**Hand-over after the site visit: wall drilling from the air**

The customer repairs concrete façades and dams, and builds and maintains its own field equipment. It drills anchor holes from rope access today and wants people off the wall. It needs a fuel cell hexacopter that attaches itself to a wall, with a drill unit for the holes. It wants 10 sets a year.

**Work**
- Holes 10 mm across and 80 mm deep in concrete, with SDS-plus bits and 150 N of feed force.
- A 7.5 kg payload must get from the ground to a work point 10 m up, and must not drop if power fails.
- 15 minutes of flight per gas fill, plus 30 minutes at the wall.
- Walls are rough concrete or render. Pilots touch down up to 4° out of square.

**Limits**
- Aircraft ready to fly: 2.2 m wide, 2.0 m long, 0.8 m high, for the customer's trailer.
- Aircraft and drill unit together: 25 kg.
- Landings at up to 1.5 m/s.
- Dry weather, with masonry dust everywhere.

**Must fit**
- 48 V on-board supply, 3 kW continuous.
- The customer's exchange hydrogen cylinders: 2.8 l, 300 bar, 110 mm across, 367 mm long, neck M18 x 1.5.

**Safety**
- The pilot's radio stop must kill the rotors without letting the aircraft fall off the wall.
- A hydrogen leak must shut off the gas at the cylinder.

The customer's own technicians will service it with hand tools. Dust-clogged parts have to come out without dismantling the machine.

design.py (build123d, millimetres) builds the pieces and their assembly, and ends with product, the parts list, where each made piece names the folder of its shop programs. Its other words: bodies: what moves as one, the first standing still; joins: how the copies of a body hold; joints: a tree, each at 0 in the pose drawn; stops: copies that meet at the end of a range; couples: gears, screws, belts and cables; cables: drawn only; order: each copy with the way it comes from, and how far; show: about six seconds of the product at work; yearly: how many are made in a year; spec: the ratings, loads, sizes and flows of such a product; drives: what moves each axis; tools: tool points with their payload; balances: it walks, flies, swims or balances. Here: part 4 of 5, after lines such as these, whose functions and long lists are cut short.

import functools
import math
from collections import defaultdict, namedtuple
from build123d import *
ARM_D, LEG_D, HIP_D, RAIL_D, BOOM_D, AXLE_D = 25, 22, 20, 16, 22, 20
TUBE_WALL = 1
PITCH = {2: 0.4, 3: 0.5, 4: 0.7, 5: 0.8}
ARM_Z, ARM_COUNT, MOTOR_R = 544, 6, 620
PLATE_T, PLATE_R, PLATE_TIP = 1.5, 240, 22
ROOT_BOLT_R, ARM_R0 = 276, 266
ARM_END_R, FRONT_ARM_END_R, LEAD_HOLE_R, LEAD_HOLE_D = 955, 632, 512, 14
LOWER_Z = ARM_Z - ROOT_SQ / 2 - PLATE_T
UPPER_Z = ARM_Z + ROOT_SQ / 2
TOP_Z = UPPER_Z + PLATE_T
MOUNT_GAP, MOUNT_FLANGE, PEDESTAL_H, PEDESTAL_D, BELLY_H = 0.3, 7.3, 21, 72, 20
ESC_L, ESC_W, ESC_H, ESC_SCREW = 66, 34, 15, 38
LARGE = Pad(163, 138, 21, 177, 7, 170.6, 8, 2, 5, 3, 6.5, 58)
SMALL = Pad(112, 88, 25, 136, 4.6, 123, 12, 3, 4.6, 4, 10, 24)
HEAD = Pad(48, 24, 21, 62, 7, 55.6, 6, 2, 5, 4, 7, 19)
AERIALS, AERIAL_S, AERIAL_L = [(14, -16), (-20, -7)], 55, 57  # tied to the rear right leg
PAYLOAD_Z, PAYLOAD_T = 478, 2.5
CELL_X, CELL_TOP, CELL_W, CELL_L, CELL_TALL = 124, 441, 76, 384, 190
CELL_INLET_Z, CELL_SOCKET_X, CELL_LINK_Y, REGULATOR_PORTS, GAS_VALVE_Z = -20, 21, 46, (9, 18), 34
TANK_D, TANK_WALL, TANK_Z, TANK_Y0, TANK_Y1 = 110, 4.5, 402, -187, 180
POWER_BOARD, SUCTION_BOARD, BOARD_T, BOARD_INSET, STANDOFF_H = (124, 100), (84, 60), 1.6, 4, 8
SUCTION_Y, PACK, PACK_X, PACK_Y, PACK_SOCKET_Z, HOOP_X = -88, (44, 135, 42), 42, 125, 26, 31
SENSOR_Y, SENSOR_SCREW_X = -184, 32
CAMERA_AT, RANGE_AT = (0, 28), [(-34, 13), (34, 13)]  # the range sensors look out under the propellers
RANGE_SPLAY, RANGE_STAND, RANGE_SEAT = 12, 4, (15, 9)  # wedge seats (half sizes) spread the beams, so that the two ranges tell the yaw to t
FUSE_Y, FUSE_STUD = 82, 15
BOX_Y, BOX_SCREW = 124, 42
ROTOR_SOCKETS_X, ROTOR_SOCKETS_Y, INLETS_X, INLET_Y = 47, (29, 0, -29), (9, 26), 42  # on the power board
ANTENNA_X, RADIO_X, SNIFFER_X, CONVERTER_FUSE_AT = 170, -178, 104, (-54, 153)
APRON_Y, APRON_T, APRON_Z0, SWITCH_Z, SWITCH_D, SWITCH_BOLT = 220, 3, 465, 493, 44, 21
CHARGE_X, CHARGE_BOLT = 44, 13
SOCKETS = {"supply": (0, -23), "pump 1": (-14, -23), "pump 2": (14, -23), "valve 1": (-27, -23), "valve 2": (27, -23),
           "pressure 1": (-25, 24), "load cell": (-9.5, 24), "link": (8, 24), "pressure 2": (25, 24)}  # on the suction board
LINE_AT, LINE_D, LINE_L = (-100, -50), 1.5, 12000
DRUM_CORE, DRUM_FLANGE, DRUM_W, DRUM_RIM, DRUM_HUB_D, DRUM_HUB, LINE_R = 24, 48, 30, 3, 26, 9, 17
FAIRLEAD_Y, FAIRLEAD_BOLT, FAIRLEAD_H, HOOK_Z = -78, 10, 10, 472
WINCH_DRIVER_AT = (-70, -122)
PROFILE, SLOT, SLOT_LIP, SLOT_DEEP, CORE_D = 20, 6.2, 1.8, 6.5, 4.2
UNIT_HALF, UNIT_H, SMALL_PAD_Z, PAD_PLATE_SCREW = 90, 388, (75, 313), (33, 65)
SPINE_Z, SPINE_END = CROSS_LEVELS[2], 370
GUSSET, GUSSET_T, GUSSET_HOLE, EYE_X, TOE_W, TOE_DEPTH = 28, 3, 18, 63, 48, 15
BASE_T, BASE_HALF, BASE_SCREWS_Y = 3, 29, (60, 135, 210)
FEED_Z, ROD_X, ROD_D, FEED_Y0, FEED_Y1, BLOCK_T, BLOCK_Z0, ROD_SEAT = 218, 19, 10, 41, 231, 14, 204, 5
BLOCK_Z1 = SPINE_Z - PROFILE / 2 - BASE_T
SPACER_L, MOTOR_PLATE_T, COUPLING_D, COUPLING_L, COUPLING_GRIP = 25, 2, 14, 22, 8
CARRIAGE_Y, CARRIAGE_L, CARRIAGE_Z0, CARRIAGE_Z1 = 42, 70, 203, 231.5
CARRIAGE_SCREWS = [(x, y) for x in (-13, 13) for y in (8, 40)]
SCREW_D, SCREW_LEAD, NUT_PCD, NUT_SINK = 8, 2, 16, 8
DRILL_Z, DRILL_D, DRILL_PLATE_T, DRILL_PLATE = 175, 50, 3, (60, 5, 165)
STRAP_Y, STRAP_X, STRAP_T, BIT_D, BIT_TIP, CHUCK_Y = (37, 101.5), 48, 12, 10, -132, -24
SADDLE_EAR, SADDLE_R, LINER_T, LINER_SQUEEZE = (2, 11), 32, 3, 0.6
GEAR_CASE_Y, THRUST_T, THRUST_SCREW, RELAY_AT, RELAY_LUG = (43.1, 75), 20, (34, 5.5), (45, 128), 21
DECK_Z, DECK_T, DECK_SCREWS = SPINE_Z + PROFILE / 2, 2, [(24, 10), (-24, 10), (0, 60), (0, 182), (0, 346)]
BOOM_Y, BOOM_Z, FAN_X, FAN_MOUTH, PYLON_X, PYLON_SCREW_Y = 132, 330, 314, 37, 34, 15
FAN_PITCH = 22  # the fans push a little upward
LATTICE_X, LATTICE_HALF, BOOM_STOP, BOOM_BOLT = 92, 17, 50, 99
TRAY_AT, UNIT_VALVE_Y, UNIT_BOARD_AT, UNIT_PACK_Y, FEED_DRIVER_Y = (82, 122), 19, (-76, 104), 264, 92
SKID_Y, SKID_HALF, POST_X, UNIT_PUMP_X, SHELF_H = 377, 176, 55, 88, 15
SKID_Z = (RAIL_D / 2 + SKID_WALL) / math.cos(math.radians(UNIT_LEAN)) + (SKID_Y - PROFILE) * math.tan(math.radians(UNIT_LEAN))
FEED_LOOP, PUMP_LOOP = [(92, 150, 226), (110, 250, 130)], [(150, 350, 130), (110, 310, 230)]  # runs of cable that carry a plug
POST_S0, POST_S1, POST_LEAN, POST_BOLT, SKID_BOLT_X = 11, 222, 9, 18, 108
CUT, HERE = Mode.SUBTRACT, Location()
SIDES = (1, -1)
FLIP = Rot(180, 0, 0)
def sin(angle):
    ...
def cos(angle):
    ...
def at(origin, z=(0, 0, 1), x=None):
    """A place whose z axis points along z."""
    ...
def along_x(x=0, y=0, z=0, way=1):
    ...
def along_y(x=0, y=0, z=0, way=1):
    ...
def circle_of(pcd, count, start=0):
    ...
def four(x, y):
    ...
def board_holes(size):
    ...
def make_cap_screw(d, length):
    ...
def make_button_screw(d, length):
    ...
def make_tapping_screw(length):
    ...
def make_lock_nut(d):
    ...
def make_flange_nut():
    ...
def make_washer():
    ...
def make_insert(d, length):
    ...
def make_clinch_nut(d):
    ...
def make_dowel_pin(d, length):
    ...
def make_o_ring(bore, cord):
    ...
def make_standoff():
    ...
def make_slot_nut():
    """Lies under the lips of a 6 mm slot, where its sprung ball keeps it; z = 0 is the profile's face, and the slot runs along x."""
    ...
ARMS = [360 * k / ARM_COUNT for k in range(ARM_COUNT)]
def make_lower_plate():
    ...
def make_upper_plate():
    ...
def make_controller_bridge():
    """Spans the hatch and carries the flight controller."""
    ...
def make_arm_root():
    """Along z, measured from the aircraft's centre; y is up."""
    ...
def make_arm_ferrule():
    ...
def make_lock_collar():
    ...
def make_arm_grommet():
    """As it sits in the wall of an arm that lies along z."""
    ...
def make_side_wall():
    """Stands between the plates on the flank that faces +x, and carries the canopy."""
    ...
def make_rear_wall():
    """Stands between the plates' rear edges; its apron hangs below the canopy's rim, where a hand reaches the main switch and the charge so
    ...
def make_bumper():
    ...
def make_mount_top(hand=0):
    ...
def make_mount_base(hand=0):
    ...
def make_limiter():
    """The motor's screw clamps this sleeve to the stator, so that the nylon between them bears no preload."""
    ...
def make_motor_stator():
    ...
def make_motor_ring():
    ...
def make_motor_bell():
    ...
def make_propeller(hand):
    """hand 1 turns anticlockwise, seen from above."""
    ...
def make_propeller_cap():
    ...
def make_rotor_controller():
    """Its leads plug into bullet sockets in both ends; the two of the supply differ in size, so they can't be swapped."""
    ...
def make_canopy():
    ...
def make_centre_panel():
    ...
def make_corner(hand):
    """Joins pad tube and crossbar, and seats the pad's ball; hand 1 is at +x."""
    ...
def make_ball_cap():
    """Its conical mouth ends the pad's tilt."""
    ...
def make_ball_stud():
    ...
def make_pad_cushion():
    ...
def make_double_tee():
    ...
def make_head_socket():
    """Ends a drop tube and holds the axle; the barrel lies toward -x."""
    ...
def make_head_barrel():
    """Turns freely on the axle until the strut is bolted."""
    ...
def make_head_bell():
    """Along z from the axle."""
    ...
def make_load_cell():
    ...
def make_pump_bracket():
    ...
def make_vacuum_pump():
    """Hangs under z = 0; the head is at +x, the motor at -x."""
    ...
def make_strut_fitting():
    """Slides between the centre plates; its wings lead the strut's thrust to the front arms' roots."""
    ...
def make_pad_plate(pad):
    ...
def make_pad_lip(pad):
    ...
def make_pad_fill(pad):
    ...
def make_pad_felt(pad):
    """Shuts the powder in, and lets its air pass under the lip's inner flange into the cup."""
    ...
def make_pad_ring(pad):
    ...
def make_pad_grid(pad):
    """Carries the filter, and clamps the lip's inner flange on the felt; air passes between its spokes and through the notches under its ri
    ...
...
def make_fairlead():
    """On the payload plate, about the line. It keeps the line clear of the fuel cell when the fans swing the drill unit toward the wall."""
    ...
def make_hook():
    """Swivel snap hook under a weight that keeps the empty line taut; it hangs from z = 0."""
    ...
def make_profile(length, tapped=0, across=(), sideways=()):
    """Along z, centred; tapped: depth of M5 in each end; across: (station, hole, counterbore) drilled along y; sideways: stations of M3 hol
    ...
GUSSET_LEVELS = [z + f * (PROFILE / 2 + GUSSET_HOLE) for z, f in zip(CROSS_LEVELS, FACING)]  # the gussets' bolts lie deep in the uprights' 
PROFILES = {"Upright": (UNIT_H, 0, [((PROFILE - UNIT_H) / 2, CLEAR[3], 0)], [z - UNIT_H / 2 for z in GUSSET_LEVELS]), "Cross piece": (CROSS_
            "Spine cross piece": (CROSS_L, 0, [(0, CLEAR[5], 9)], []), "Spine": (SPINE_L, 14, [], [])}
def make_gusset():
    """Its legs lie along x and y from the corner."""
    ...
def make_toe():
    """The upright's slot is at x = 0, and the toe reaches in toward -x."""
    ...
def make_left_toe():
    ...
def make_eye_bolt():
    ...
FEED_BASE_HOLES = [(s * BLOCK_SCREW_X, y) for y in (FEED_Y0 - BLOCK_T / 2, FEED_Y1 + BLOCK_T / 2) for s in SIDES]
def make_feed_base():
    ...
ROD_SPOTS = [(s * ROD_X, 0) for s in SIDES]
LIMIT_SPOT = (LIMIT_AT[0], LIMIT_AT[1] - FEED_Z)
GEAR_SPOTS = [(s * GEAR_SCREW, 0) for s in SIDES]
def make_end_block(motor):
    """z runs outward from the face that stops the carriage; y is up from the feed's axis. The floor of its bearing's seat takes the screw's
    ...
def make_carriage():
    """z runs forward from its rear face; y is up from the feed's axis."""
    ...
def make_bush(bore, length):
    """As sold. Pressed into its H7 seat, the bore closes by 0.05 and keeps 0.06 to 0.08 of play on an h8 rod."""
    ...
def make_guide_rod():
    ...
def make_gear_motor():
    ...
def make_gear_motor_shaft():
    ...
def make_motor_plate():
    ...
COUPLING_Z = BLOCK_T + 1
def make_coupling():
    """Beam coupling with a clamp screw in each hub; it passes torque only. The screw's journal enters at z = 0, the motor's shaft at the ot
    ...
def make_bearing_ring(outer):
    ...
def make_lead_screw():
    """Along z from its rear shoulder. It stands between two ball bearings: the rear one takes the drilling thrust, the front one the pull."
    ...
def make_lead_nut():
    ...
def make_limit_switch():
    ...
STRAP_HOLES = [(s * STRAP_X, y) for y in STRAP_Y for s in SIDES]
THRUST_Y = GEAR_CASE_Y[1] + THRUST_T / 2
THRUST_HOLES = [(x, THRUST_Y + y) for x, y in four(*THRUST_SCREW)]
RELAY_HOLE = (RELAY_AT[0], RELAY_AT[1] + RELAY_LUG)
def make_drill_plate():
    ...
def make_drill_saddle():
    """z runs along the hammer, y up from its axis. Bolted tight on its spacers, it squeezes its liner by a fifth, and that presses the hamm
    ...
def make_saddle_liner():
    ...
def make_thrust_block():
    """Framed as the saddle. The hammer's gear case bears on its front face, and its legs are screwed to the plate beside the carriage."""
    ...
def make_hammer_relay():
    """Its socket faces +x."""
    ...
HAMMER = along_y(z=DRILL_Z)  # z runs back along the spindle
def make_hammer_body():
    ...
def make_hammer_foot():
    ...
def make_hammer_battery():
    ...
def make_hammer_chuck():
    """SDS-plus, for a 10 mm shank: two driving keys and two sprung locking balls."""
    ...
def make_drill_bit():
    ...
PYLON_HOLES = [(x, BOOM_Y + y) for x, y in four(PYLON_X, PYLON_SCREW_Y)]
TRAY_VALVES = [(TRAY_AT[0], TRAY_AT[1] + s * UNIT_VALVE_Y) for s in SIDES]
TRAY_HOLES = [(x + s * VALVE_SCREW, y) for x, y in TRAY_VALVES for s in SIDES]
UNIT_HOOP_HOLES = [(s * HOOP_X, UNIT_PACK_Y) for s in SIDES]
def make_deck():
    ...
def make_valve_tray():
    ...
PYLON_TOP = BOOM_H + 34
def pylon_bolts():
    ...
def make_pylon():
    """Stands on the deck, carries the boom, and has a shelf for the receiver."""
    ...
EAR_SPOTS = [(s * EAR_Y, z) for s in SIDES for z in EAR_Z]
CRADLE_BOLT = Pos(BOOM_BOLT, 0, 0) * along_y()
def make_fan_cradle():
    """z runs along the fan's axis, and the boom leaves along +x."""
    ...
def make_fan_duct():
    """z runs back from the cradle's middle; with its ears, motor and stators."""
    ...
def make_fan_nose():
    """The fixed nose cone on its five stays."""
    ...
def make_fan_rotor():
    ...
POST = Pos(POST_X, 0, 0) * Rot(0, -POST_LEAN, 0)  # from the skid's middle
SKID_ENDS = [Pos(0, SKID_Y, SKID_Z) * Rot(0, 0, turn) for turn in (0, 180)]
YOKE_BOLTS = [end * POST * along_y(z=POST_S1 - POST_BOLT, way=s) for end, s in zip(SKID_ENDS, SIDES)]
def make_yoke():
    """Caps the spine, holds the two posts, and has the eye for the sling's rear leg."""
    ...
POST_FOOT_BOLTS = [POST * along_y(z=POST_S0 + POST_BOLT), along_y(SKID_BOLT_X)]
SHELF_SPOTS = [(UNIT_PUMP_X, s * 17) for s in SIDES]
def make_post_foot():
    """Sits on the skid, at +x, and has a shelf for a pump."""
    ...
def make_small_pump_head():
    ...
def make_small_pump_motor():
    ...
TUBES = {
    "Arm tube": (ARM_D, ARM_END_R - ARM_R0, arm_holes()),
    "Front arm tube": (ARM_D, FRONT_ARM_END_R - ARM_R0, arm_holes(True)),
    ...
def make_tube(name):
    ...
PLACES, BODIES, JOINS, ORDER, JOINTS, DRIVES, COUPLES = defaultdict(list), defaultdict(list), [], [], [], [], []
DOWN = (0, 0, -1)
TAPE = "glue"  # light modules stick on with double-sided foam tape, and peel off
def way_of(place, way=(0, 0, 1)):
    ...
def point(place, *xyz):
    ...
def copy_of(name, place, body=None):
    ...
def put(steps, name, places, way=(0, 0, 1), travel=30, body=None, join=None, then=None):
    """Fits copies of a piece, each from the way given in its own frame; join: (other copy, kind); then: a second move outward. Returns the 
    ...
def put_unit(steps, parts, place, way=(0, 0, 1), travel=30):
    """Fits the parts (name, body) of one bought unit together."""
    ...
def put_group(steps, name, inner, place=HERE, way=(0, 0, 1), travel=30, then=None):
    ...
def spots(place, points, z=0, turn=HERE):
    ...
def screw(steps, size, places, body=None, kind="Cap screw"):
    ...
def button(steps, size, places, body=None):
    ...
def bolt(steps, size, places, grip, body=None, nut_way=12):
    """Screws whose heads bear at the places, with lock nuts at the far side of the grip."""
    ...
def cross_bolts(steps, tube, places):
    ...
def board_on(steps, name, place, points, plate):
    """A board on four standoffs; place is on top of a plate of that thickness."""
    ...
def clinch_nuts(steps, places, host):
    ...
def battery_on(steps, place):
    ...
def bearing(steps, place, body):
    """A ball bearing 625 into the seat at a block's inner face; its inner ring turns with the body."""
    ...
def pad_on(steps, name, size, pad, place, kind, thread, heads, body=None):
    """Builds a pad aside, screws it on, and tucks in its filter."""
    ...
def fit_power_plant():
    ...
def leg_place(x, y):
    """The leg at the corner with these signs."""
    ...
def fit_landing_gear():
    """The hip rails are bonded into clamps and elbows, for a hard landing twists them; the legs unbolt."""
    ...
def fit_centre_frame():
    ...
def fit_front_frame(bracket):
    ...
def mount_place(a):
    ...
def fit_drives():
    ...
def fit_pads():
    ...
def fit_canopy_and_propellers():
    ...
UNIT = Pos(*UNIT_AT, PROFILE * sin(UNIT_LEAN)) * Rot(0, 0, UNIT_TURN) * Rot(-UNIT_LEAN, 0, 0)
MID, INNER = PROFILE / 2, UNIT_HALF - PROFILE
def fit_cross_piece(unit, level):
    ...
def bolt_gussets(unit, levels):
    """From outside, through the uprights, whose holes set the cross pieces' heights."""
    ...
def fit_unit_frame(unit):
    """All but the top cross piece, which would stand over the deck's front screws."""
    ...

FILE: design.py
def fit_feed(unit):
    put(unit, "Feed base", UNIT * Pos(0, 0, BLOCK_Z1), DOWN)
    button(unit, "M4x8", spots(UNIT, [(0, y) for y in BASE_SCREWS_Y], BLOCK_Z1, FLIP))
    front, rear = UNIT * along_y(0, FEED_Y0, FEED_Z, -1), UNIT * at((0, FEED_Y1, FEED_Z), (0, 1, 0), (-1, 0, 0))
    slide, steps, inner = UNIT * along_y(0, CARRIAGE_Y + CARRIAGE_L, FEED_Z, -1), [], []
    put(steps, "Motor block", rear)
    bearing(steps, rear, "feed screw")
    lead_screw = put(steps, "Lead screw", rear * FLIP, body="feed screw")
    put(steps, "Guide rod", spots(rear, ROD_SPOTS, ROD_SEAT, FLIP))
    carriage = put(inner, "Carriage", slide, body="carriage")
    for z, way in ((0, DOWN), (CARRIAGE_L - 15, (0, 0, 1))):
        put(inner, "Rod bush", spots(slide, ROD_SPOTS, z), way, 20, "carriage", (carriage, "press"))
    nut = put(inner, "Lead nut", slide * Pos(0, 0, NUT_SINK), DOWN, 25, "carriage")
    screw(inner, "M3x8", spots(slide, circle_of(NUT_PCD, 2), NUT_SINK - 3.5, FLIP), "carriage")
    put_group(steps, "carriage", inner, slide, travel=90)
    inner = []
    put(inner, "Front block", front)
    bearing(inner, front, "feed screw")
    put_group(steps, "front block", inner, front)
    screw(steps, "M5x20", spots(front, ROD_SPOTS, BLOCK_T))
    put(steps, "Limit switch", [place * Pos(*LIMIT_SPOT) for place in (front, rear)], travel=18)
    coupling = put(steps, "Coupling", rear * Pos(0, 0, COUPLING_Z), travel=12, body="feed screw", join=(lead_screw, "clamp"))
    put(steps, "Motor spacer", spots(rear, ROD_SPOTS, BLOCK_T))
    inner, seat = [], rear * Pos(0, 0, BLOCK_T + SPACER_L)
    put(inner, "Motor plate", seat)
    motor = put_unit(inner, [("Feed motor", None), ("Feed motor shaft", "feed screw")], seat * Pos(0, 0, MOTOR_PLATE_T) * FLIP, DOWN, 15)
    JOINS.append([motor[1], coupling, "clamp"])
    button(inner, "M3x6", spots(seat, GEAR_SPOTS, 0, FLIP))
    put_group(steps, "feed motor", inner, rear, travel=15)
    screw(steps, "M5x45", spots(seat, ROD_SPOTS, MOTOR_PLATE_T))
    put_group(unit, "feed", steps, UNIT, DOWN, 40)
    screw(unit, "M3x8", spots(UNIT, FEED_BASE_HOLES, BLOCK_Z1 + BASE_T))
    under = CARRIAGE_Z0 - DRILL_PLATE_T
    put(unit, "Drill plate", UNIT * Pos(0, 0, under), DOWN, body="carriage")
    button(unit, "M4x8", spots(UNIT, [(x, CARRIAGE_Y + y) for x, y in CARRIAGE_SCREWS], under, FLIP), "carriage")
    hammer = [copy_of(name, UNIT, "carriage") for name in ("Hammer body", "Hammer foot", "Hammer battery")] + [copy_of("Hammer chuck", UNIT * HAMMER, "spindle")]
    unit.append({"put": hammer, "path": [way_of(UNIT, (0, 0, -3)), way_of(UNIT, (0, 400, 0))]})
    aside = way_of(UNIT, (200, 0, 0))
    put(unit, "Thrust block", UNIT * along_y(0, THRUST_Y, DRILL_Z, -1), (0, -1, 0), DRILL_D + 1, "carriage", then=aside)
    screw(unit, "M4x10", spots(UNIT, THRUST_HOLES, CARRIAGE_Z0), "carriage")
    for y in STRAP_Y:
        inner, place = [], UNIT * along_y(0, y, DRILL_Z, -1)
        saddle = put(inner, "Drill saddle", place, body="carriage")
        put(inner, "Saddle liner", place, (0, 1, 0), 45, "carriage", (saddle, "glue"))
        put_group(unit, saddle.lower(), inner, UNIT, DOWN, DRILL_D / 2 + SADDLE_EAR[1] + 1.5, aside)
        for s in SIDES:
            put(unit, "Saddle spacer", UNIT * Pos(s * STRAP_X, y, DRILL_Z + SADDLE_EAR[1]), (s, 0, 0), 60, "carriage")
    bolt(unit, "M4x35", spots(UNIT, STRAP_HOLES, CARRIAGE_Z0), CARRIAGE_Z0 - DRILL_Z - SADDLE_EAR[0], "carriage")
    put(unit, "Hammer relay", UNIT * Pos(*RELAY_AT, CARRIAGE_Z0), body="carriage")
    bolt(unit, "M4x12", [UNIT * Pos(*RELAY_HOLE, CARRIAGE_Z0 + 2)], 2 + DRILL_PLATE_T, "carriage")
    put(unit, "Drill bit", UNIT * HAMMER, DOWN, 50, "spindle", (hammer[-1], "snap"))  # the chuck's balls let the bit stroke, and its sleeve frees it
    ahead = way_of(front)
    JOINTS.extend([
        {"name": "feed", "type": "slide", "on": "drill unit", "moves": "carriage", "at": point(slide), "axis": ahead, "range": [CARRIAGE_Y + CARRIAGE_L - FEED_Y1, CARRIAGE_Y - FEED_Y0]},
        {"name": "feed screw", "type": "hinge", "on": "drill unit", "moves": "feed screw", "at": point(rear), "axis": ahead},
        {"name": "spindle", "type": "hinge", "on": "carriage", "moves": "spindle", "at": point(UNIT * HAMMER), "axis": ahead}])
    DRIVES.extend([{"joint": "feed", "by": motor, "rated": 150, "peak": 300, "speed": 4.3}, {"joint": "spindle", "by": [hammer[0], hammer[-1]], "rated": 2, "peak": 6, "speed": 5100}])
    COUPLES.append({"follows": "feed screw", "drive": "feed", "ratio": -360 / SCREW_LEAD, "between": [lead_screw, nut], "unit": True})


def fan_place(side):
    """z runs back along the fan's axis, x toward the middle of the boom."""
    return UNIT * at((side * FAN_X, BOOM_Y, BOOM_Z), (0, cos(FAN_PITCH), -sin(FAN_PITCH)), (-side, 0, 0))


def fit_deck(unit):
    steps, top = [], UNIT * Pos(0, 0, DECK_Z + DECK_T)
    deck = put(steps, "Deck", UNIT * Pos(0, 0, DECK_Z))
    clinch_nuts(steps, spots(UNIT, UNIT_HOOP_HOLES, DECK_Z, FLIP), deck)
    board_on(steps, "Suction board", top * Pos(*UNIT_BOARD_AT) * Rot(0, 0, 90), board_holes(SUCTION_BOARD), DECK_T)
    put(steps, "Valve tray", top * Pos(*TRAY_AT))
    put(steps, "Vent valve", spots(top, TRAY_VALVES, 8))
    bolt(steps, "M3x16", spots(top, TRAY_HOLES, 10), 10 + DECK_T)
    battery_on(steps, top * Pos(0, UNIT_PACK_Y))
    put(steps, "Fan controller", spots(top, [(s * 55, 208) for s in SIDES], 0, Rot(0, 0, 90)), join=(deck, TAPE))
    put(steps, "Feed driver", top * Pos(0, FEED_DRIVER_Y) * Rot(0, 0, 180), join=(deck, TAPE))
    put(steps, "Unit converter", top * Pos(0, BOOM_Y), join=(deck, TAPE))
    stand = top * Pos(0, BOOM_Y)
    pylon = put(steps, "Pylon", stand)
    screw(steps, "2.9x9.5", spots(UNIT, PYLON_HOLES, DECK_Z, FLIP), kind="Tapping screw")
    put(steps, "Boom", UNIT * along_x(BOOM_STOP - FAN_X, BOOM_Y, BOOM_Z), travel=FAN_X + 5)
    cross_bolts(steps, BOOM_D, [stand * b for b in pylon_bolts()])
    put(steps, "Receiver", stand * Pos(0, -26, PYLON_TOP) * Rot(0, 0, 90), join=(pylon, TAPE))
    for side, body in ((1, "right fan"), (-1, "left fan")):
        fan, inner = fan_place(side), []
        put(inner, "Fan cradle", fan)
        parts = put_unit(inner, [("Fan duct", None), ("Fan nose", None), ("Fan rotor", body)], fan, (-1, 0, 0), 60)
        bolt(inner, "M3x12", spots(fan * along_x(), EAR_SPOTS, -1.5, FLIP), 7.5)
        put_group(steps, body, inner, fan, (-1, 0, 0), 65)
        cross_bolts(steps, BOOM_D, [fan * CRADLE_BOLT])
        JOINTS.append({"name": body, "type": "hinge", "on": "drill unit", "moves": body, "at": point(fan), "axis": way_of(fan)})
        DRIVES.append({"joint": body, "by": [parts[0], parts[2]], "rated": 0.25, "peak": 0.35, "speed": 210000})
    put_group(unit, "deck", steps, UNIT, (0, 1, 0), 380)
    button(unit, "M4x8", spots(top, DECK_SCREWS))
    fit_cross_piece(unit, 3)
    bolt_gussets(unit, GUSSET_LEVELS[3:])


def fit_stand_and_pads(unit):
    steps, feet = [], [UNIT * end for end in SKID_ENDS]
    put(steps, "Yoke", UNIT)
    put(steps, "Post", [foot * POST * Pos(0, 0, POST_S0) for foot in feet], DOWN, 45)
    put(steps, "Post foot", feet, way_of(POST, DOWN), 40)
    put(steps, "Skid", UNIT * along_x(-SKID_HALF, SKID_Y, SKID_Z), travel=2 * SKID_HALF)
    cross_bolts(steps, RAIL_D, [UNIT * b for b in YOKE_BOLTS] + [foot * b for foot in feet for b in POST_FOOT_BOLTS])
    for foot in feet:
        put_unit(steps, [("Small pump head", None), ("Small pump motor", None)], foot * Pos(UNIT_PUMP_X, 0, SHELF_H))
        screw(steps, "M3x10", spots(foot, SHELF_SPOTS, SHELF_H - 4, FLIP))
    put_group(unit, "stand", steps, UNIT, (0, 1, 0))
    screw(unit, "M5x20", UNIT * along_y(0, SKID_Y + 4, SPINE_Z))
    for z in SMALL_PAD_Z:
        face = UNIT * along_y(0, -SMALL.plate, z, -1)
        pad_on(unit, f"small pad {z}", "Small", SMALL, face, "Cap screw", "M4x10", spots(face, four(*PAD_PLATE_SCREW)))
    for s, name in ((1, "Right toe"), (-1, "Left toe")):
        put(unit, name, UNIT * Pos(s * (INNER + MID), 0, MID), (0, -1, 0))
        screw(unit, "2.9x22", UNIT * along_y(s * (INNER + MID), PROFILE - SLOT_DEEP, MID), kind="Tapping screw")
        put(unit, "Eye bolt", UNIT * Pos(s * EYE_X, MID, UNIT_H), travel=10)
    for name, run in (("Feed plug", FEED_LOOP), ("Pump plug", PUMP_LOOP)):
        a, b = map(Vector, run)
        put(unit, name, UNIT * Plane((a + b) / 2, z_dir=b - a).location, (1, 0, 0))


fit_power_plant()
fit_landing_gear()
SENSOR_BRACKET = fit_centre_frame()
fit_front_frame(SENSOR_BRACKET)
fit_drives()
fit_pads()
fit_canopy_and_propellers()
BODIES["frame"] = BODIES.pop(None)
UNIT_STEPS = []
for fit in (fit_unit_frame, fit_feed, fit_deck, fit_stand_and_pads):
    fit(UNIT_STEPS)
put_group(ORDER, "drill unit", UNIT_STEPS, UNIT, (0, -1, 0), 500)
BODIES["drill unit"] = BODIES.pop(None)
JOINTS.insert(0, {"name": "set down", "type": "slide", "on": "frame", "moves": "drill unit", "at": point(UNIT), "axis": [0, 0, 1], "range": [0, 100], "loose": True})


def copies(name, piece):
    return [piece.moved(place) for place in PLACES[name]]


if __name__ == "__main__":
    assembly = Compound(children=[
        *copies("Payload plate", make_payload_plate()),  # Payload plate
        *copies("Hip clamp", make_hip_clamp()),  # Hip clamp
        *copies("Cross tube", make_tube("Cross tube")),  # Cross tube
        *copies("Fairlead", make_fairlead()),  # Fairlead
        *copies("Frame cone", make_frame_cone()),  # Frame cone
        *copies("Cylinder saddle", make_cylinder_saddle()),  # Cylinder saddle
        *copies("Foam pad", make_foam_pad()),  # Foam pad
        *copies("Hydrogen cylinder", make_hydrogen_cylinder()),  # Hydrogen cylinder
        *copies("Regulator", make_regulator()),  # Regulator
        *copies("Cylinder tray", make_cylinder_tray()),  # Cylinder tray
        *copies("Cell spacer", make_tube("Cell spacer")),  # Cell spacer
        *copies("Fuel cell", make_fuel_cell()),  # Fuel cell
        *copies("Hip rail", make_tube("Hip rail")),  # Hip rail
        *copies("Leg tube", make_tube("Leg tube")),  # Leg tube
        *copies("Hip elbow", make_hip_elbow()),  # Hip elbow
        *copies("Leg tee", make_leg_tee()),  # Leg tee
        *copies("Foot", make_foot()),  # Foot
        *copies("Leg rail", make_tube("Leg rail")),  # Leg rail
        *copies("Lower plate", make_lower_plate()),  # Lower plate
        *copies("Grommet", make_grommet()),  # Grommet
        *copies("Standoff", make_standoff()),  # Standoff
        *copies("Power board", make_board(POWER_BOARD)),  # Power board
        *copies("Rotor power switch", make_case(70, 44, 20, BOX_SCREW, ALL_ROUND)),  # Rotor power switch
        *copies("Converter", make_case(70, 44, 18, BOX_SCREW, lid=True)),  # Converter
        *copies("Hybrid controller", make_case(72, 44, 22, BOX_SCREW, ALL_ROUND)),  # Hybrid controller
        *copies("Converter fuse", make_blade_fuse()),  # Converter fuse
        *copies("Arm root", make_arm_root()),  # Arm root
        *copies("Side wall", make_side_wall()),  # Side wall
        *copies("Rear wall", make_rear_wall()),  # Rear wall
        *copies("Pillar", make_tube("Pillar")),  # Pillar
        *copies("Upper plate", make_upper_plate()),  # Upper plate
        *copies("Suction board", make_board(SUCTION_BOARD)),  # Suction board
        *copies("Winch bracket", make_winch_bracket()),  # Winch bracket
        *copies("Winch motor", make_winch_motor()),  # Winch motor
        *copies("Winch shaft", make_winch_shaft()),  # Winch shaft
        *copies("Winch drum", make_winch_drum()),  # Winch drum
        *copies("Winch driver", make_case(50, 32, 16, rows=(), lid=True)),  # Winch driver
        *copies("Hook", make_hook()),  # Hook
        *copies("Main switch", make_main_switch()),  # Main switch
        *copies("Main switch knob", make_main_switch_knob()),  # Main switch knob
        *copies("Charge socket", make_charge_socket()),  # Charge socket
        *copies("Battery", make_battery()),  # Battery
        *copies("Battery hoop", make_battery_hoop()),  # Battery hoop
        *copies("Vent valve", make_vent_valve()),  # Vent valve
        *copies("Hose tee", make_hose_tee()),  # Hose tee
        *copies("Saver valve", make_saver_valve(6)),  # Saver valve
        *copies("Sensor bracket", make_sensor_bracket()),  # Sensor bracket
        *copies("Controller bridge", make_controller_bridge()),  # Controller bridge
        *copies("Flight controller", make_case(94, 44, 24, rows=ALL_ROUND)),  # Flight controller
        *copies("Satellite antenna", make_antenna()),  # Satellite antenna
        *copies("Radio", make_case(50, 32, 16, rows=(0,))),  # Radio
        *copies("Pack fuse", make_pack_fuse()),  # Pack fuse
        *copies("Hydrogen sensor", make_hydrogen_sensor()),  # Hydrogen sensor
        *copies("Aerial", make_aerial()),  # Aerial
        *copies("Arm tube", make_tube("Arm tube")),  # Arm tube
        *copies("Arm ferrule", make_arm_ferrule()),  # Arm ferrule
        *copies("Lock collar", make_lock_collar()),  # Lock collar
        *copies("Front arm tube", make_tube("Front arm tube")),  # Front arm tube
        *copies("Double tee", make_double_tee()),  # Double tee
        *copies("Crossbar", make_tube("Crossbar")),  # Crossbar
        *copies("Drop tube", make_tube("Drop tube")),  # Drop tube
        *copies("Head barrel", make_head_barrel()),  # Head barrel
        *copies("Axle", make_tube("Axle")),  # Axle
        *copies("Head socket", make_head_socket()),  # Head socket
        *copies("Strut", make_tube("Strut")),  # Strut
        *copies("Pump bracket", make_pump_bracket()),  # Pump bracket
        *copies("Strut fitting", make_strut_fitting()),  # Strut fitting
        *copies("Vacuum pump", make_vacuum_pump()),  # Vacuum pump
        *copies("Head bell", make_head_bell()),  # Head bell
        *copies("Load cell", make_load_cell()),  # Load cell
        *copies("Head lip", make_pad_lip(HEAD)),  # Head lip
        *copies("Head lip fill", make_pad_fill(HEAD)),  # Head lip fill
        *copies("Head felt", make_pad_felt(HEAD)),  # Head felt
        *copies("Head pad plate", make_pad_plate(HEAD)),  # Head pad plate
        *copies("Head pad ring", make_pad_ring(HEAD)),  # Head pad ring
        *copies("Head pad grid", make_pad_grid(HEAD)),  # Head pad grid
        *copies("Head filter", make_pad_filter(HEAD)),  # Head filter
        *copies("Hose barb", make_hose_barb()),  # Hose barb
        *copies("Hose fork", make_hose_fork()),  # Hose fork
        *copies("Head saver valve", make_saver_valve(4)),  # Head saver valve
        *copies("Right corner", make_corner(1)),  # Right corner
        *copies("Pad tube", make_tube("Pad tube")),  # Pad tube
        *copies("Left corner", make_corner(-1)),  # Left corner
        *copies("Camera", make_camera()),  # Camera
        *copies("Range sensor", make_range_sensor()),  # Range sensor
        *copies("Arm grommet", make_arm_grommet()),  # Arm grommet
        *copies("Mount top", make_mount_top()),  # Mount top
        *copies("Motor stator", make_motor_stator()),  # Motor stator
        *copies("Motor ring", make_motor_ring()),  # Motor ring
        *copies("Motor bell", make_motor_bell()),  # Motor bell
        *copies("Limiter", make_limiter()),  # Limiter
        *copies("Mount base", make_mount_base()),  # Mount base
        *copies("Rotor controller", make_rotor_controller()),  # Rotor controller
        *copies("Bumper", make_bumper()),  # Bumper
        *copies("Left mount top", make_mount_top(1)),  # Left mount top
        *copies("Left mount base", make_mount_base(1)),  # Left mount base
        *copies("Right mount top", make_mount_top(-1)),  # Right mount top
        *copies("Right mount base", make_mount_base(-1)),  # Right mount base
        *copies("Ball stud", make_ball_stud()),  # Ball stud
        *copies("Ball cap", make_ball_cap()),  # Ball cap
        *copies("Pad cushion", make_pad_cushion()),  # Pad cushion
        *copies("Large lip", make_pad_lip(LARGE)),  # Large lip
        *copies("Large lip fill", make_pad_fill(LARGE)),  # Large lip fill
        *copies("Large felt", make_pad_felt(LARGE)),  # Large felt
        *copies("Large pad plate", make_pad_plate(LARGE)),  # Large pad plate
        *copies("Large pad ring", make_pad_ring(LARGE)),  # Large pad ring
        *copies("Large pad grid", make_pad_grid(LARGE)),  # Large pad grid
        *copies("Pressure sensor", make_pressure_sensor()),  # Pressure sensor
        *copies("Hose fitting", make_hose_fitting()),  # Hose fitting
        *copies("Large filter", make_pad_filter(LARGE)),  # Large filter
        *copies("Canopy", make_canopy()),  # Canopy
        *copies("Centre panel", make_centre_panel()),  # Centre panel
        *copies("Propeller CCW", make_propeller(1)),  # Propeller CCW
        *copies("Propeller cap", make_propeller_cap()),  # Propeller cap
        *copies("Propeller CW", make_propeller(-1)),  # Propeller CW
        *copies("Upright", make_profile(*PROFILES["Upright"])),  # Upright
        *copies("Slot nut", make_slot_nut()),  # Slot nut
        *copies("Cross piece", make_profile(*PROFILES["Cross piece"])),  # Cross piece
        *copies("Gusset", make_gusset()),  # Gusset
        *copies("Spine cross piece", make_profile(*PROFILES["Spine cross piece"])),  # Spine cross piece
        *copies("Spine", make_profile(*PROFILES["Spine"])),  # Spine
        *copies("Feed base", make_feed_base()),  # Feed base
        *copies("Motor block", make_end_block(True)),  # Motor block
        *copies("Bearing outer ring", make_bearing_ring(True)),  # Bearing outer ring
        *copies("Bearing inner ring", make_bearing_ring(False)),  # Bearing inner ring
        *copies("Coupling", make_coupling()),  # Coupling
        *copies("Motor spacer", make_tube("Motor spacer")),  # Motor spacer
        *copies("Motor plate", make_motor_plate()),  # Motor plate
        *copies("Feed motor", make_gear_motor()),  # Feed motor
        *copies("Feed motor shaft", make_gear_motor_shaft()),  # Feed motor shaft
        *copies("Lead screw", make_lead_screw()),  # Lead screw
        *copies("Guide rod", make_guide_rod()),  # Guide rod
        *copies("Carriage", make_carriage()),  # Carriage
        *copies("Rod bush", make_bush(ROD_D, 15)),  # Rod bush

        *copies("Lead nut", make_lead_nut()),  # Lead nut
        *copies("Front block", make_end_block(False)),  # Front block
        *copies("Limit switch", make_limit_switch()),  # Limit switch
        *copies("Drill plate", make_drill_plate()),  # Drill plate
        *copies("Hammer body", make_hammer_body()),  # Hammer body
        *copies("Hammer foot", make_hammer_foot()),  # Hammer foot
        *copies("Hammer battery", make_hammer_battery()),  # Hammer battery
        *copies("Hammer chuck", make_hammer_chuck()),  # Hammer chuck
        *copies("Drill saddle", make_drill_saddle()),  # Drill saddle
        *copies("Saddle liner", make_saddle_liner()),  # Saddle liner
        *copies("Saddle spacer", make_tube("Saddle spacer")),  # Saddle spacer
        *copies("Thrust block", make_thrust_block()),  # Thrust block
        *copies("Hammer relay", make_hammer_relay()),  # Hammer relay
        *copies("Drill bit", make_drill_bit()),  # Drill bit
        *copies("Deck", make_deck()),  # Deck
        *copies("Valve tray", make_valve_tray()),  # Valve tray
        *copies("Fan controller", make_case(56, 28, 14, rows=(0, 180))),  # Fan controller
        *copies("Feed driver", make_case(50, 32, 16)),  # Feed driver
        *copies("Unit converter", make_case(52, 30, 14, lid=True)),  # Unit converter
        *copies("Pylon", make_pylon()),  # Pylon
        *copies("Boom", make_tube("Boom")),  # Boom
        *copies("Receiver", make_case(48, 32, 17, rows=(90, 180, 270))),  # Receiver
        *copies("Fan cradle", make_fan_cradle()),  # Fan cradle
        *copies("Fan duct", make_fan_duct()),  # Fan duct
        *copies("Fan nose", make_fan_nose()),  # Fan nose
        *copies("Fan rotor", make_fan_rotor()),  # Fan rotor
        *copies("Yoke", make_yoke()),  # Yoke
        *copies("Post", make_tube("Post")),  # Post
        *copies("Post foot", make_post_foot()),  # Post foot
        *copies("Skid", make_tube("Skid")),  # Skid
        *copies("Small pump head", make_small_pump_head()),  # Small pump head
        *copies("Small pump motor", make_small_pump_motor()),  # Small pump motor
        *copies("Small lip", make_pad_lip(SMALL)),  # Small lip
        *copies("Small lip fill", make_pad_fill(SMALL)),  # Small lip fill
        *copies("Small felt", make_pad_felt(SMALL)),  # Small felt
        *copies("Small pad plate", make_pad_plate(SMALL)),  # Small pad plate
        *copies("Small pad ring", make_pad_ring(SMALL)),  # Small pad ring
        *copies("Small pad grid", make_pad_grid(SMALL)),  # Small pad grid
        *copies("Small filter", make_pad_filter(SMALL)),  # Small filter
        *copies("Right toe", make_toe()),  # Right toe
        *copies("Eye bolt", make_eye_bolt()),  # Eye bolt
        *copies("Left toe", make_left_toe()),  # Left toe
        *copies("Feed plug", make_plug_pair()),  # Feed plug
        *copies("Pump plug", make_plug_pair()),  # Pump plug
        *copies("Button screw M3x12", make_button_screw(3, 12)),  # Button screw M3x12
        *copies("Button screw M3x5", make_button_screw(3, 5)),  # Button screw M3x5
        *copies("Button screw M3x6", make_button_screw(3, 6)),  # Button screw M3x6
        *copies("Button screw M3x8", make_button_screw(3, 8)),  # Button screw M3x8
        *copies("Button screw M4x8", make_button_screw(4, 8)),  # Button screw M4x8
        *copies("Button screw M5x10", make_button_screw(5, 10)),  # Button screw M5x10
        *copies("Button screw M5x12", make_button_screw(5, 12)),  # Button screw M5x12
        *copies("Cap screw M2x8", make_cap_screw(2, 8)),  # Cap screw M2x8
        *copies("Cap screw M3x10", make_cap_screw(3, 10)),  # Cap screw M3x10
        *copies("Cap screw M3x12", make_cap_screw(3, 12)),  # Cap screw M3x12
        *copies("Cap screw M3x16", make_cap_screw(3, 16)),  # Cap screw M3x16
        *copies("Cap screw M3x25", make_cap_screw(3, 25)),  # Cap screw M3x25
        *copies("Cap screw M3x30", make_cap_screw(3, 30)),  # Cap screw M3x30
        *copies("Cap screw M3x35", make_cap_screw(3, 35)),  # Cap screw M3x35
        *copies("Cap screw M3x40", make_cap_screw(3, 40)),  # Cap screw M3x40
        *copies("Cap screw M3x45", make_cap_screw(3, 45)),  # Cap screw M3x45
        *copies("Cap screw M3x50", make_cap_screw(3, 50)),  # Cap screw M3x50
        *copies("Cap screw M3x6", make_cap_screw(3, 6)),  # Cap screw M3x6
        *copies("Cap screw M3x8", make_cap_screw(3, 8)),  # Cap screw M3x8
        *copies("Cap screw M4x10", make_cap_screw(4, 10)),  # Cap screw M4x10
        *copies("Cap screw M4x12", make_cap_screw(4, 12)),  # Cap screw M4x12
        *copies("Cap screw M4x16", make_cap_screw(4, 16)),  # Cap screw M4x16
        *copies("Cap screw M4x25", make_cap_screw(4, 25)),  # Cap screw M4x25
        *copies("Cap screw M4x30", make_cap_screw(4, 30)),  # Cap screw M4x30
        *copies("Cap screw M4x35", make_cap_screw(4, 35)),  # Cap screw M4x35
        *copies("Cap screw M4x45", make_cap_screw(4, 45)),  # Cap screw M4x45
        *copies("Cap screw M4x8", make_cap_screw(4, 8)),  # Cap screw M4x8
        *copies("Cap screw M5x12", make_cap_screw(5, 12)),  # Cap screw M5x12
        *copies("Cap screw M5x20", make_cap_screw(5, 20)),  # Cap screw M5x20
        *copies("Cap screw M5x25", make_cap_screw(5, 25)),  # Cap screw M5x25
        *copies("Cap screw M5x45", make_cap_screw(5, 45)),  # Cap screw M5x45
        *copies("Clinch nut M3", make_clinch_nut(3)),  # Clinch nut M3
        *copies("Dowel pin 3x12", make_dowel_pin(3, 12)),  # Dowel pin 3x12
        *copies("Dowel pin 5x32", make_dowel_pin(5, 32)),  # Dowel pin 5x32
        *copies("Dowel pin 5x36", make_dowel_pin(5, 36)),  # Dowel pin 5x36
        *copies("Flange nut M3", make_flange_nut()),  # Flange nut M3
        *copies("Insert M3x4", make_insert(3, 4)),  # Insert M3x4
        *copies("Insert M4x8", make_insert(4, 8)),  # Insert M4x8
        *copies("Insert M5x8", make_insert(5, 8)),  # Insert M5x8
        *copies("Lock nut M3", make_lock_nut(3)),  # Lock nut M3
        *copies("Lock nut M4", make_lock_nut(4)),  # Lock nut M4
        *copies("O-ring 5x1.5", make_o_ring(5, 1.5)),  # O-ring 5x1.5
        *copies("O-ring 5x1", make_o_ring(5, 1)),  # O-ring 5x1
        *copies("Tapping screw 2.9x22", make_tapping_screw(22)),  # Tapping screw 2.9x22
        *copies("Tapping screw 2.9x32", make_tapping_screw(32)),  # Tapping screw 2.9x32
        *copies("Tapping screw 2.9x38", make_tapping_screw(38)),  # Tapping screw 2.9x38
        *copies("Tapping screw 2.9x9.5", make_tapping_screw(9.5)),  # Tapping screw 2.9x9.5
        *copies("Washer M4", make_washer()),  # Washer M4
    ])

# ======== The product
ALU, NYLON = "aluminium 6061-T6", "PA12"
STRONG_ALU = "aluminium 7075-T6"  # for the two plates that carry a landing from the legs into the centre frame
CARBON, ANODISED = "#2a2a2c anodised aluminium", "#1d1e21 anodised aluminium"
GREY, WHITE, BLACK, YELLOW, IVORY = "#b4b6b6 plastic", "#f2f2f2 plastic", "#1e1e1e plastic", "#f5b81c plastic", "#efe9dd plastic"
MOTOR = "brushless outrunner motor 7010, 150 KV, 48 V 1200 W"
FEED_MOTOR = "gear motor 25 mm, 12 V 130 rpm 0.2 N m, with encoder"
LEAD_SCREW = "lead screw Tr8 x 2, with 5 mm journals and flanged nut"
WINCH_MOTOR = "worm gear motor 58 x 40, 12 V 4 A, 60 rpm 2 N m, self-locking, with encoder"
MAIN_SWITCH = "battery isolator switch 60 V 150 A, on-off with detents, M6 studs"
HAMMER_DRILL = "cordless rotary hammer SDS-plus, 12 V 250 W motor, with battery"
DUCTED_FAN = "metal ducted fan 80 mm, 12 blades, with inrunner motor 22 V 1200 W"
SMALL_PUMP = "diaphragm vacuum pump 12 V 10 W, 12 l/min, 75 kPa"


def thread(male, d, pitch, start, end):
    return {"male": male, "d": d, "pitch": pitch, "from": list(start), "to": list(end)}


def tapped(d, points, z0, z1):
    return [thread(False, d, PITCH[d], (x, y, z0), (x, y, z1)) for x, y in points]


def made(name, material, finish, **words):
    return {name: {"folder": name.lower().replace(" ", "_"), "material": material, "finish": finish, **words}}


def bought(name, material, finish, grams, threads=()):
    return {"bought": name, "material": material, "finish": finish, "grams": grams, **({"threads": threads} if threads else {})}


def carbon_tube(name, finish="#2a2a2c plastic"):
    d, length, _, wall = (*TUBES[name], TUBE_WALL)[:4]
    grams = round(1.55e-3 * math.pi * (d - wall) * wall * length)
    return {name: bought(f"woven carbon tube {d} x {d - 2 * wall:g}, cut to {length:.0f} and cross-drilled", "carbon fibre", finish, grams)}


STANDARDS = {"Cap screw": "ISO4762", "Button screw": "ISO7380", "Tapping screw": "TAPPING", "Lock nut": "ISO10511", "Insert": "INSERT",
             "Clinch nut": "CLINCH", "Dowel pin": "ISO2338", "O-ring": "ORING", "Washer": "ISO7089"}
FASTENERS = {name: {"bought": f"{standard} {name.split()[-1]}", **({"finish": "stainless steel" if " M4" in name or " M5" in name else "blackened steel"} if "screw" in kind or kind == "Lock nut" else {})}
             for name in PLACES for kind, standard in STANDARDS.items() if name.startswith(kind)}

# ======== Cables and hoses
# Aircraft
#   48 V, 60 A in hover: two fused fuel cells, and two 6S packs in series, which cover peaks to 145 A and have a fuse in the link between
#     them, each on an 8 mm2 pair to the hybrid controller. Its ideal diodes keep the packs from feeding the stacks, and it charges the packs
#     at 3 A at most, from the cells or from the charge socket. Its output (16 mm2) goes through the main switch to the rotor power switch,
#     and from that by two 10 mm2 leads a pole to four bolted 85 A terminals on the power board.
#     The board feeds each of the six rotor controllers (XT60 at the board, bullets at the controller, 2.5 mm2 pair, 7 to 14 A in hover, 24 A peak).
#     Each controller drives its motor by three phase leads, and takes its signal from the flight controller by a white lead.
#     The radio's stop line opens the rotor power switch. The converter is fed between the two switches through a 5 A fuse at the tap,
#     so a stop leaves the pump running, and the main switch makes everything dead.
#   12 V, 8 A: converter to the suction board, which switches the pump (2 A) and the two vent valves (0.17 A each),
#     and gives 5 V to the two pressure sensors and the load cell, whose signals it reads;
#     to the winch driver (winch motor, limited to 5 A, and its encoder), which the flight controller commands,
#     and keeps locked until both large pads read 60 kPa;
#     and to the hybrid controller, which starts, stops and reads both fuel cells, holds the cylinder's shut-off open (0.3 A), and reads the
#     cylinder's pressure, the packs' thermistors and the hydrogen sensor. At 1 % of hydrogen, without its 12 V, or when the
#     cylinder loses pressure faster than the cells' current explains, the gas is shut off at the
#     cylinder. It reports pressure, voltage, current and faults over CAN to the flight controller, which warns and lands on the packs.
#   5 V, 5 A: converter to the flight controller, and from it to radio, antenna, camera and range sensors.
#     The link to the suction board carries ground and signals; its 5 V pin is left open here.
#   Vacuum: the pump draws on each of the three pads through a saver valve. The head vents through the large pads' vent and check valves.
# Drill unit
#   22 V, 110 A: its own pack to the switched and fused power module, and from that to the two fan controllers (55 A each).
#     The receiver, fed with 5 V over the suction board's link, commands both fans and the feed, and stops them.
#   12 V, 8 A: power module to the suction board (two pumps, two valves, two pressure sensors) and the feed driver (feed motor and
#     encoder on six leads, two limit switches, and the coil of the hammer's relay).
#   The hammer runs on its own battery (21 A, 60 A at stall); the relay's contact bridges its trigger by a 4 mm2 pair.
CABLES = []
RED, DARK, PALE, ORANGE, HOSE = "#c4221a plastic", "black rubber", "#ececec plastic", "#f0621e plastic", "#202020 plastic"
PAIR = (RED, DARK)


def lead(d, finish, corners, place=HERE, body="frame", ease=30, shift=(0, 0, 0)):
    """A cable along corners (x, y, z), each rounded over ease at most; a fourth entry names another body that carries the corner."""
    points = [(place * Pos(Vector(c[:3]) + Vector(shift))).position for c in corners]
    through = []
    for k, (a, b) in enumerate(zip(points, points[1:])):
        way, length, first, last = (b - a).normalized(), (b - a).length, k == 0, k == len(points) - 2
        cut = min(ease, length if first or last else length / 2)
        stations = [(0 if first else cut, k), (length if last else length - cut, k + 1)]
        for s, n in stations[:1 + (stations[1][0] - stations[0][0] > 1)]:
            through.append([(*corners[n], body)[3], [round(v, 2) for v in a + way * s], [round(v, 4) for v in way]])
    CABLES.append({"d": d, "finish": finish, "through": through})


def loom(d, finishes, corners, across, place=HERE, body="frame", ease=30):
    """Leads side by side; across is the step from one to the next."""
    for k, finish in enumerate(finishes):
        lead(d, finish, corners, place, body, ease, Vector(across) * (k - (len(finishes) - 1) / 2))


def plugged(corners, run):
    """The two lengths of a cable that is parted by a plug in the middle of a run."""
    k, middle = corners.index(run[1]), tuple((a + b) / 2 for a, b in zip(*run))
    return corners[:k] + [middle], [middle] + corners[k:]


def seen(place, *corners):
    return [tuple(point(place, *c)) for c in corners]


def cable_tie(place, tube, bundle, body="frame"):
    """Round a tube along z, and the leads that lie on it out to y = bundle."""
    r = tube / 2 + 1
    lead(1.6, DARK, [(0, -r, 0), (r, -r, 0), (r, 5, 0), (6, bundle + 1, 0), (-8, bundle + 1, 0), (-r, 5, 0), (-r, -r, 0), (-1, -r, 0)], place, body, r)


def socket_of(board, name):
    """The last two corners of a lead that comes down into a socket of the suction board."""
    return seen(board, (*SOCKETS[name], 26), (*SOCKETS[name], BOARD_T + 6))


def wire_rotors():
    """The leads are drawn out along an arm, bullets first, after its bolt is in."""
    level, hole, passing = LOWER_Z + PLATE_T + STANDOFF_H + BOARD_T + 4, LEAD_HOLE_R - MOTOR_R, ROOT_BOLT_R - MOTOR_R
    for a in ARMS:
        mount, side = mount_place(a), round(cos(a) / abs(cos(a)))
        y = ROTOR_SOCKETS_Y[1 - round(sin(a))]
        turn = [(side * 86, y, level), (side * 86, 3 * y, level)] if y else [(side * 84, y, level)]
        signal = [(side * (8 + abs(y) / 3) + y / 6, 22, TOP_Z + 12), (side * (8 + abs(y) / 3) + y / 6, 40, TOP_Z + 12), (side * 22 + y / 6, 42, UPPER_Z - 6), (side * 50, 20 + 1.6 * y, UPPER_Z - 6)]
        signal += [(side * 86, 2.6 * y, UPPER_Z - 8)] if y else []
        for d, finish, lane, high, back, end in ((3.2, RED, 7, 1.7, 0, -9), (3.2, DARK, -7, -1.7, 0, -3), (1.8, PALE, -7.5, 2.8, 3, 3)):
            start = signal if finish == PALE else [(x, v + lane * side / 2, z) for x, v, z in [(side * (ROTOR_SOCKETS_X + 2), y, level), *turn]]
            run = [(150 - MOTOR_R, lane, high), (passing + 50, lane, high), (hole - 30, 3, high * (not back)), (hole - 3 - back, 2, high * (not back)), (hole + 3 - back, -26, high * (not back)),
                   (hole + 28, -40 - end / 2, -16 + end / 2), (-62, end - 6, -30), (-ESC_L / 2, end, -30)]
            lead(d, finish, start + seen(mount, *run), ease=22)
            lead(d + 1.2, GREY, [(passing - 20, lane, high), (passing + 20, lane, high)], mount, ease=0)
        for k in (-1, 0, 1):
            lead(3, ORANGE, [(ESC_L / 2, 6 * k, -30), (52 - 3 * k, 6 * k, -30), (50 - 3 * k, 38, -30 + 2 * k), (6, 54, -22 + 4 * k), (-24 + 4 * k, 54, 4), (-32 + 4 * k, 46 + 2 * k, 25),
                             (35 * cos(124 - 7 * k), 35 * sin(124 - 7 * k), PEDESTAL_H + 3)], mount)


def wire_supply():
    floor = LOWER_Z + PLATE_T
    level, under, lug = floor + 10, LOWER_Z - 11, floor + STANDOFF_H + BOARD_T + 11
    front, rear, stud_y = BOX_Y - 20, BOX_Y + 20, APRON_Y + APRON_T - 48
    face, outlet, inlet = PACK_Y - PACK[1] / 2 + 4, TOP_Z + PACK_SOCKET_Z, CELL_TOP + CELL_INLET_Z
    for s in SIDES:
        x = s * (CELL_X + CELL_SOCKET_X)
        loom(5, PAIR, [(x, 0, CELL_TOP - 8), (x, 0, 500), (s * 60, 44, 500), (s * 14, 66, 504), (s * 12, 86, under), (s * 12, front, under)], (5.2, 3 * s, 0))
        lead(5, PAIR[s < 0], [(s * PACK_X, face, outlet), (s * PACK_X, 40, outlet), (s * PACK_X, 40, UPPER_Z - 9), (s * 31, 72, UPPER_Z - 11), (s * 29, 76, under), (s * 25, front, under)])
        port = TANK_Y0 - REGULATOR_PORTS[s < 0]
        across = [(-50, -150, 466), (72, -124, 466)] if s > 0 else [(-74, -150, 440)]
        lead(4, PALE, [(-14, port, TANK_Z), (-58 + 4 * s, port, TANK_Z), *across, (s * 72, -60, inlet + 6), (s * 72, 0, inlet), (s * (CELL_X + 10), 0, inlet)])  # hydrogen
        stud = FUSE_Y + s * FUSE_STUD
        lead(5, RED, [(s * 56, face, outlet), (s * 56, 34, outlet), (s * 56, 34, TOP_Z + 68), (0, stud, TOP_Z + 68), (0, stud, TOP_Z + 10)])
        for k, x in enumerate(INLETS_X):
            lead(6, PAIR[s > 0], [(s * (6 + 10 * k), front, level), (s * (6 + 10 * k), 84, level), (s * x, 62, lug), (s * x, INLET_Y, lug)])
    lead(7, RED, [(16, rear, under), (16, 158, under), (34, 164, 504), (30, stud_y, SWITCH_Z), (12, stud_y, SWITCH_Z)])
    lead(7, RED, [(-12, stud_y, SWITCH_Z), (-40, stud_y, SWITCH_Z), (-42, 182, 522), (-24, 184, level + 2), (-12, 168, level), (-12, rear, level)])
    lead(7, DARK, [(-6, rear, under), (-6, 178, under + 3), (8, 184, level), (12, 166, level), (12, rear, level)])
    loom(2.6, PAIR, [(26, rear, under), (26, 156, under + 4), (CHARGE_X + 8, 170, under), (CHARGE_X, 192, SWITCH_Z), (CHARGE_X, APRON_Y + APRON_T - 14, SWITCH_Z)], (0, 0, 3))
    x, y = CONVERTER_FUSE_AT
    onward = [(x - 22, y, level), (-56, 108, floor + 3), (-56, 72, floor + 3), (-68, 56, floor + 3), (-68, -56, floor + 3), (-24, -84, level), (-16, -front, level - 1)]
    lead(2.4, RED, [(-24, rear, level), (-24, y, level), (x, y, level)])
    lead(2.4, RED, [(x, y, level), *onward], ease=10)
    lead(2.4, DARK, [(-33, BOX_Y + 12, level), (-56, BOX_Y + 12, level), *onward[1:]], shift=(2.6, 0, 0))


def wire_controls():
    floor = LOWER_Z + PLATE_T
    level, under, board = floor + 10, LOWER_Z - 11, Pos(0, SUCTION_Y, TOP_Z + STANDOFF_H)
    face, outlet, plug = PACK_Y - PACK[1] / 2 + 4, TOP_Z + PACK_SOCKET_Z, TOP_Z + 12
    to_hybrid = lambda s, k: [(s * 52, BOX_Y - 13 + 4 * k, under), (s * 34, BOX_Y - 13 + 4 * k, under)]
    from_hatch = lambda s, k: [(s * 35, 44 + k, UPPER_Z - 5), (s * 26, 64 + 2 * k, UPPER_Z - 7), (s * 26, 66 + 2 * k, under + 2), (s * 54, 92, under)] + to_hybrid(s, k)
    loom(2.2, PAIR, [(0, -BOX_Y - 14, floor + 17), (0, -BOX_Y - 14, TOP_Z + 34), *socket_of(board, "supply")], (3.9, 0, 0))
    lead(2.6, DARK, [(14, 20 - BOX_Y, level - 1), (14, -70, level), (6, -40, UPPER_Z - 4), (0, 44, UPPER_Z - 4), (0, 44, plug), (0, 22, plug)])
    loom(1.6, PAIR, [(24, 20 - BOX_Y, level - 1), (24, -80, level - 1), (24, -76, under), (52, -40, under)] + to_hybrid(1, 0), (1.8, 0, 0))
    lead(2.6, DARK, [(8, -22, plug), (8, -44, plug), (8, -46, TOP_Z + 34), *socket_of(board, "link")])
    lead(2.6, DARK, [(ANTENNA_X - 19, 0, TOP_Z + 2), (128, -4, TOP_Z + 4), (SNIFFER_X, -22, TOP_Z + 6), (76, -4, plug), (47, 0, plug)])
    lead(2.6, DARK, [(RADIO_X + 4, 23, TOP_Z + 8), (RADIO_X + 4, 40, TOP_Z + 8), (-90, 38, TOP_Z + 8), (-72, 6, plug), (-47, 6, plug)])
    lead(1.8, ORANGE, [(RADIO_X - 4, 23, TOP_Z + 8), (RADIO_X - 4, 46, TOP_Z + 8), (-128, 62, TOP_Z + 8), (-118, 72, level + 16), (-62, 112, level + 14), (-50, BOX_Y - 12, level), (-33, BOX_Y - 12, level)])  # stop line
    for x, z in (CAMERA_AT, *RANGE_AT):
        lead(2, DARK, [(x, SENSOR_Y - (RANGE_STAND if (x, z) in RANGE_AT else 0), TOP_Z + z), (x, -168, TOP_Z + z), (x, -164, TOP_Z + 46), (x / 2 - 4, -130, TOP_Z + 46), (x / 2 - 4, -50, TOP_Z + 46), (x / 2 - 4, -38, plug), (x / 2 - 4, -22, plug)])
    leg = leg_place(1, 1)
    for k, (x, y) in enumerate(AERIALS):
        inside = [(170, 176, 508), (52 + 3 * k, 182, 508), (52 + 3 * k, 184, UPPER_Z - 6), (-60, 178 + 3 * k, UPPER_Z - 6), (-128, 92 + 3 * k, UPPER_Z - 6), (-146, 80, TOP_Z + 10)]
        lead(1.8, DARK, seen(leg, (x, y, AERIAL_S + 12), (x, y, 0)) + inside + [(RADIO_X + 2 * k - 1, 52, TOP_Z + 8), (RADIO_X + 2 * k - 1, 23, TOP_Z + 8)])
    lead(1.6, DARK, [(0, 12, 0), (12, 12, 0), (24, -22, 0), (-28, -18, 0), (-24, 2, 0), (-8, 12, 0), (-1, 12, 0)], leg * Pos(0, 0, AERIAL_S + 28), ease=9)
    for s in SIDES:  # the fuel cells' control leads, and the packs' thermistors
        x = s * (CELL_X + CELL_SOCKET_X)
        cell = [(x, s * CELL_LINK_Y, CELL_TOP - 8), (x, s * CELL_LINK_Y, 462), (s * 126, s * 44, 470), (s * 122, s * 38, 492)]
        lead(2.6, GREY, cell + [(s * 80, 30 + 26 * s, 494), (s * 62, 100, 504)] + to_hybrid(s, 1))
        lead(1.6, PALE, [(s * 35, face, outlet), (s * 35, 46, outlet)] + from_hatch(s, 2))
    lead(2, DARK, [(SNIFFER_X - 13, 0, TOP_Z + 2), (84, 30, TOP_Z + 8), (36, 46, TOP_Z + 8)] + from_hatch(1, 3))
    lead(2, ORANGE, [(-33, 22, plug), (-33, 44, plug)] + from_hatch(-1, 3))  # CAN
    valve = TANK_Y0 - GAS_VALVE_Z
    lead(2.6, GREY, [(-36, valve, TANK_Z), (-68, valve, TANK_Z), (-82, -180, 450), (-60, -116, 490), (-56, 60, 490), (-56, 96, 506)] + to_hybrid(-1, 0))


def wire_winch():
    (x, y), lid, floor = WINCH_DRIVER_AT, TOP_Z + 15, LOWER_Z + PLATE_T
    loom(2.2, PAIR, [(-24, -BOX_Y - 12, floor + 17), (-24, -BOX_Y - 12, TOP_Z + 30), (x + 14, y - 6, TOP_Z + 30), (x + 14, y - 6, lid)], (1.8, 1.8, 0))
    lead(2, DARK, [(-32, -22, TOP_Z + 12), (-32, -40, TOP_Z + 12), (-54, -60, TOP_Z + 28), (x + 14, y + 6, TOP_Z + 28), (x + 14, y + 6, lid)])
    top = seen(WINCH, (13, 97, -16.5), (38, 97, -16.5))
    for k, (d, finish) in enumerate(((2.2, RED), (2.2, DARK), (2.6, GREY))):
        lead(d, finish, top + [(-78, -40, TOP_Z + 90), (x - 10, y, TOP_Z + 56), (x - 10, y, lid)], shift=(0, 2.6 * (k - 1), 0))
    turns = [((LINE_R - k / 5) * cos(22.5 + 45 * k) / cos(22.5), (LINE_R - k / 5) * sin(22.5 + 45 * k) / cos(22.5), DRUM_MIDDLE + k * 0.9) for k in range(15, -1, -1)]
    throat = (*LINE_AT, PAYLOAD_Z + PAYLOAD_T)
    lead(LINE_D, PALE, seen(WINCH, *turns) + [throat], ease=7)
    lead(LINE_D, PALE, [throat, (*LINE_AT, HOOK_Z - 10, "hook")])
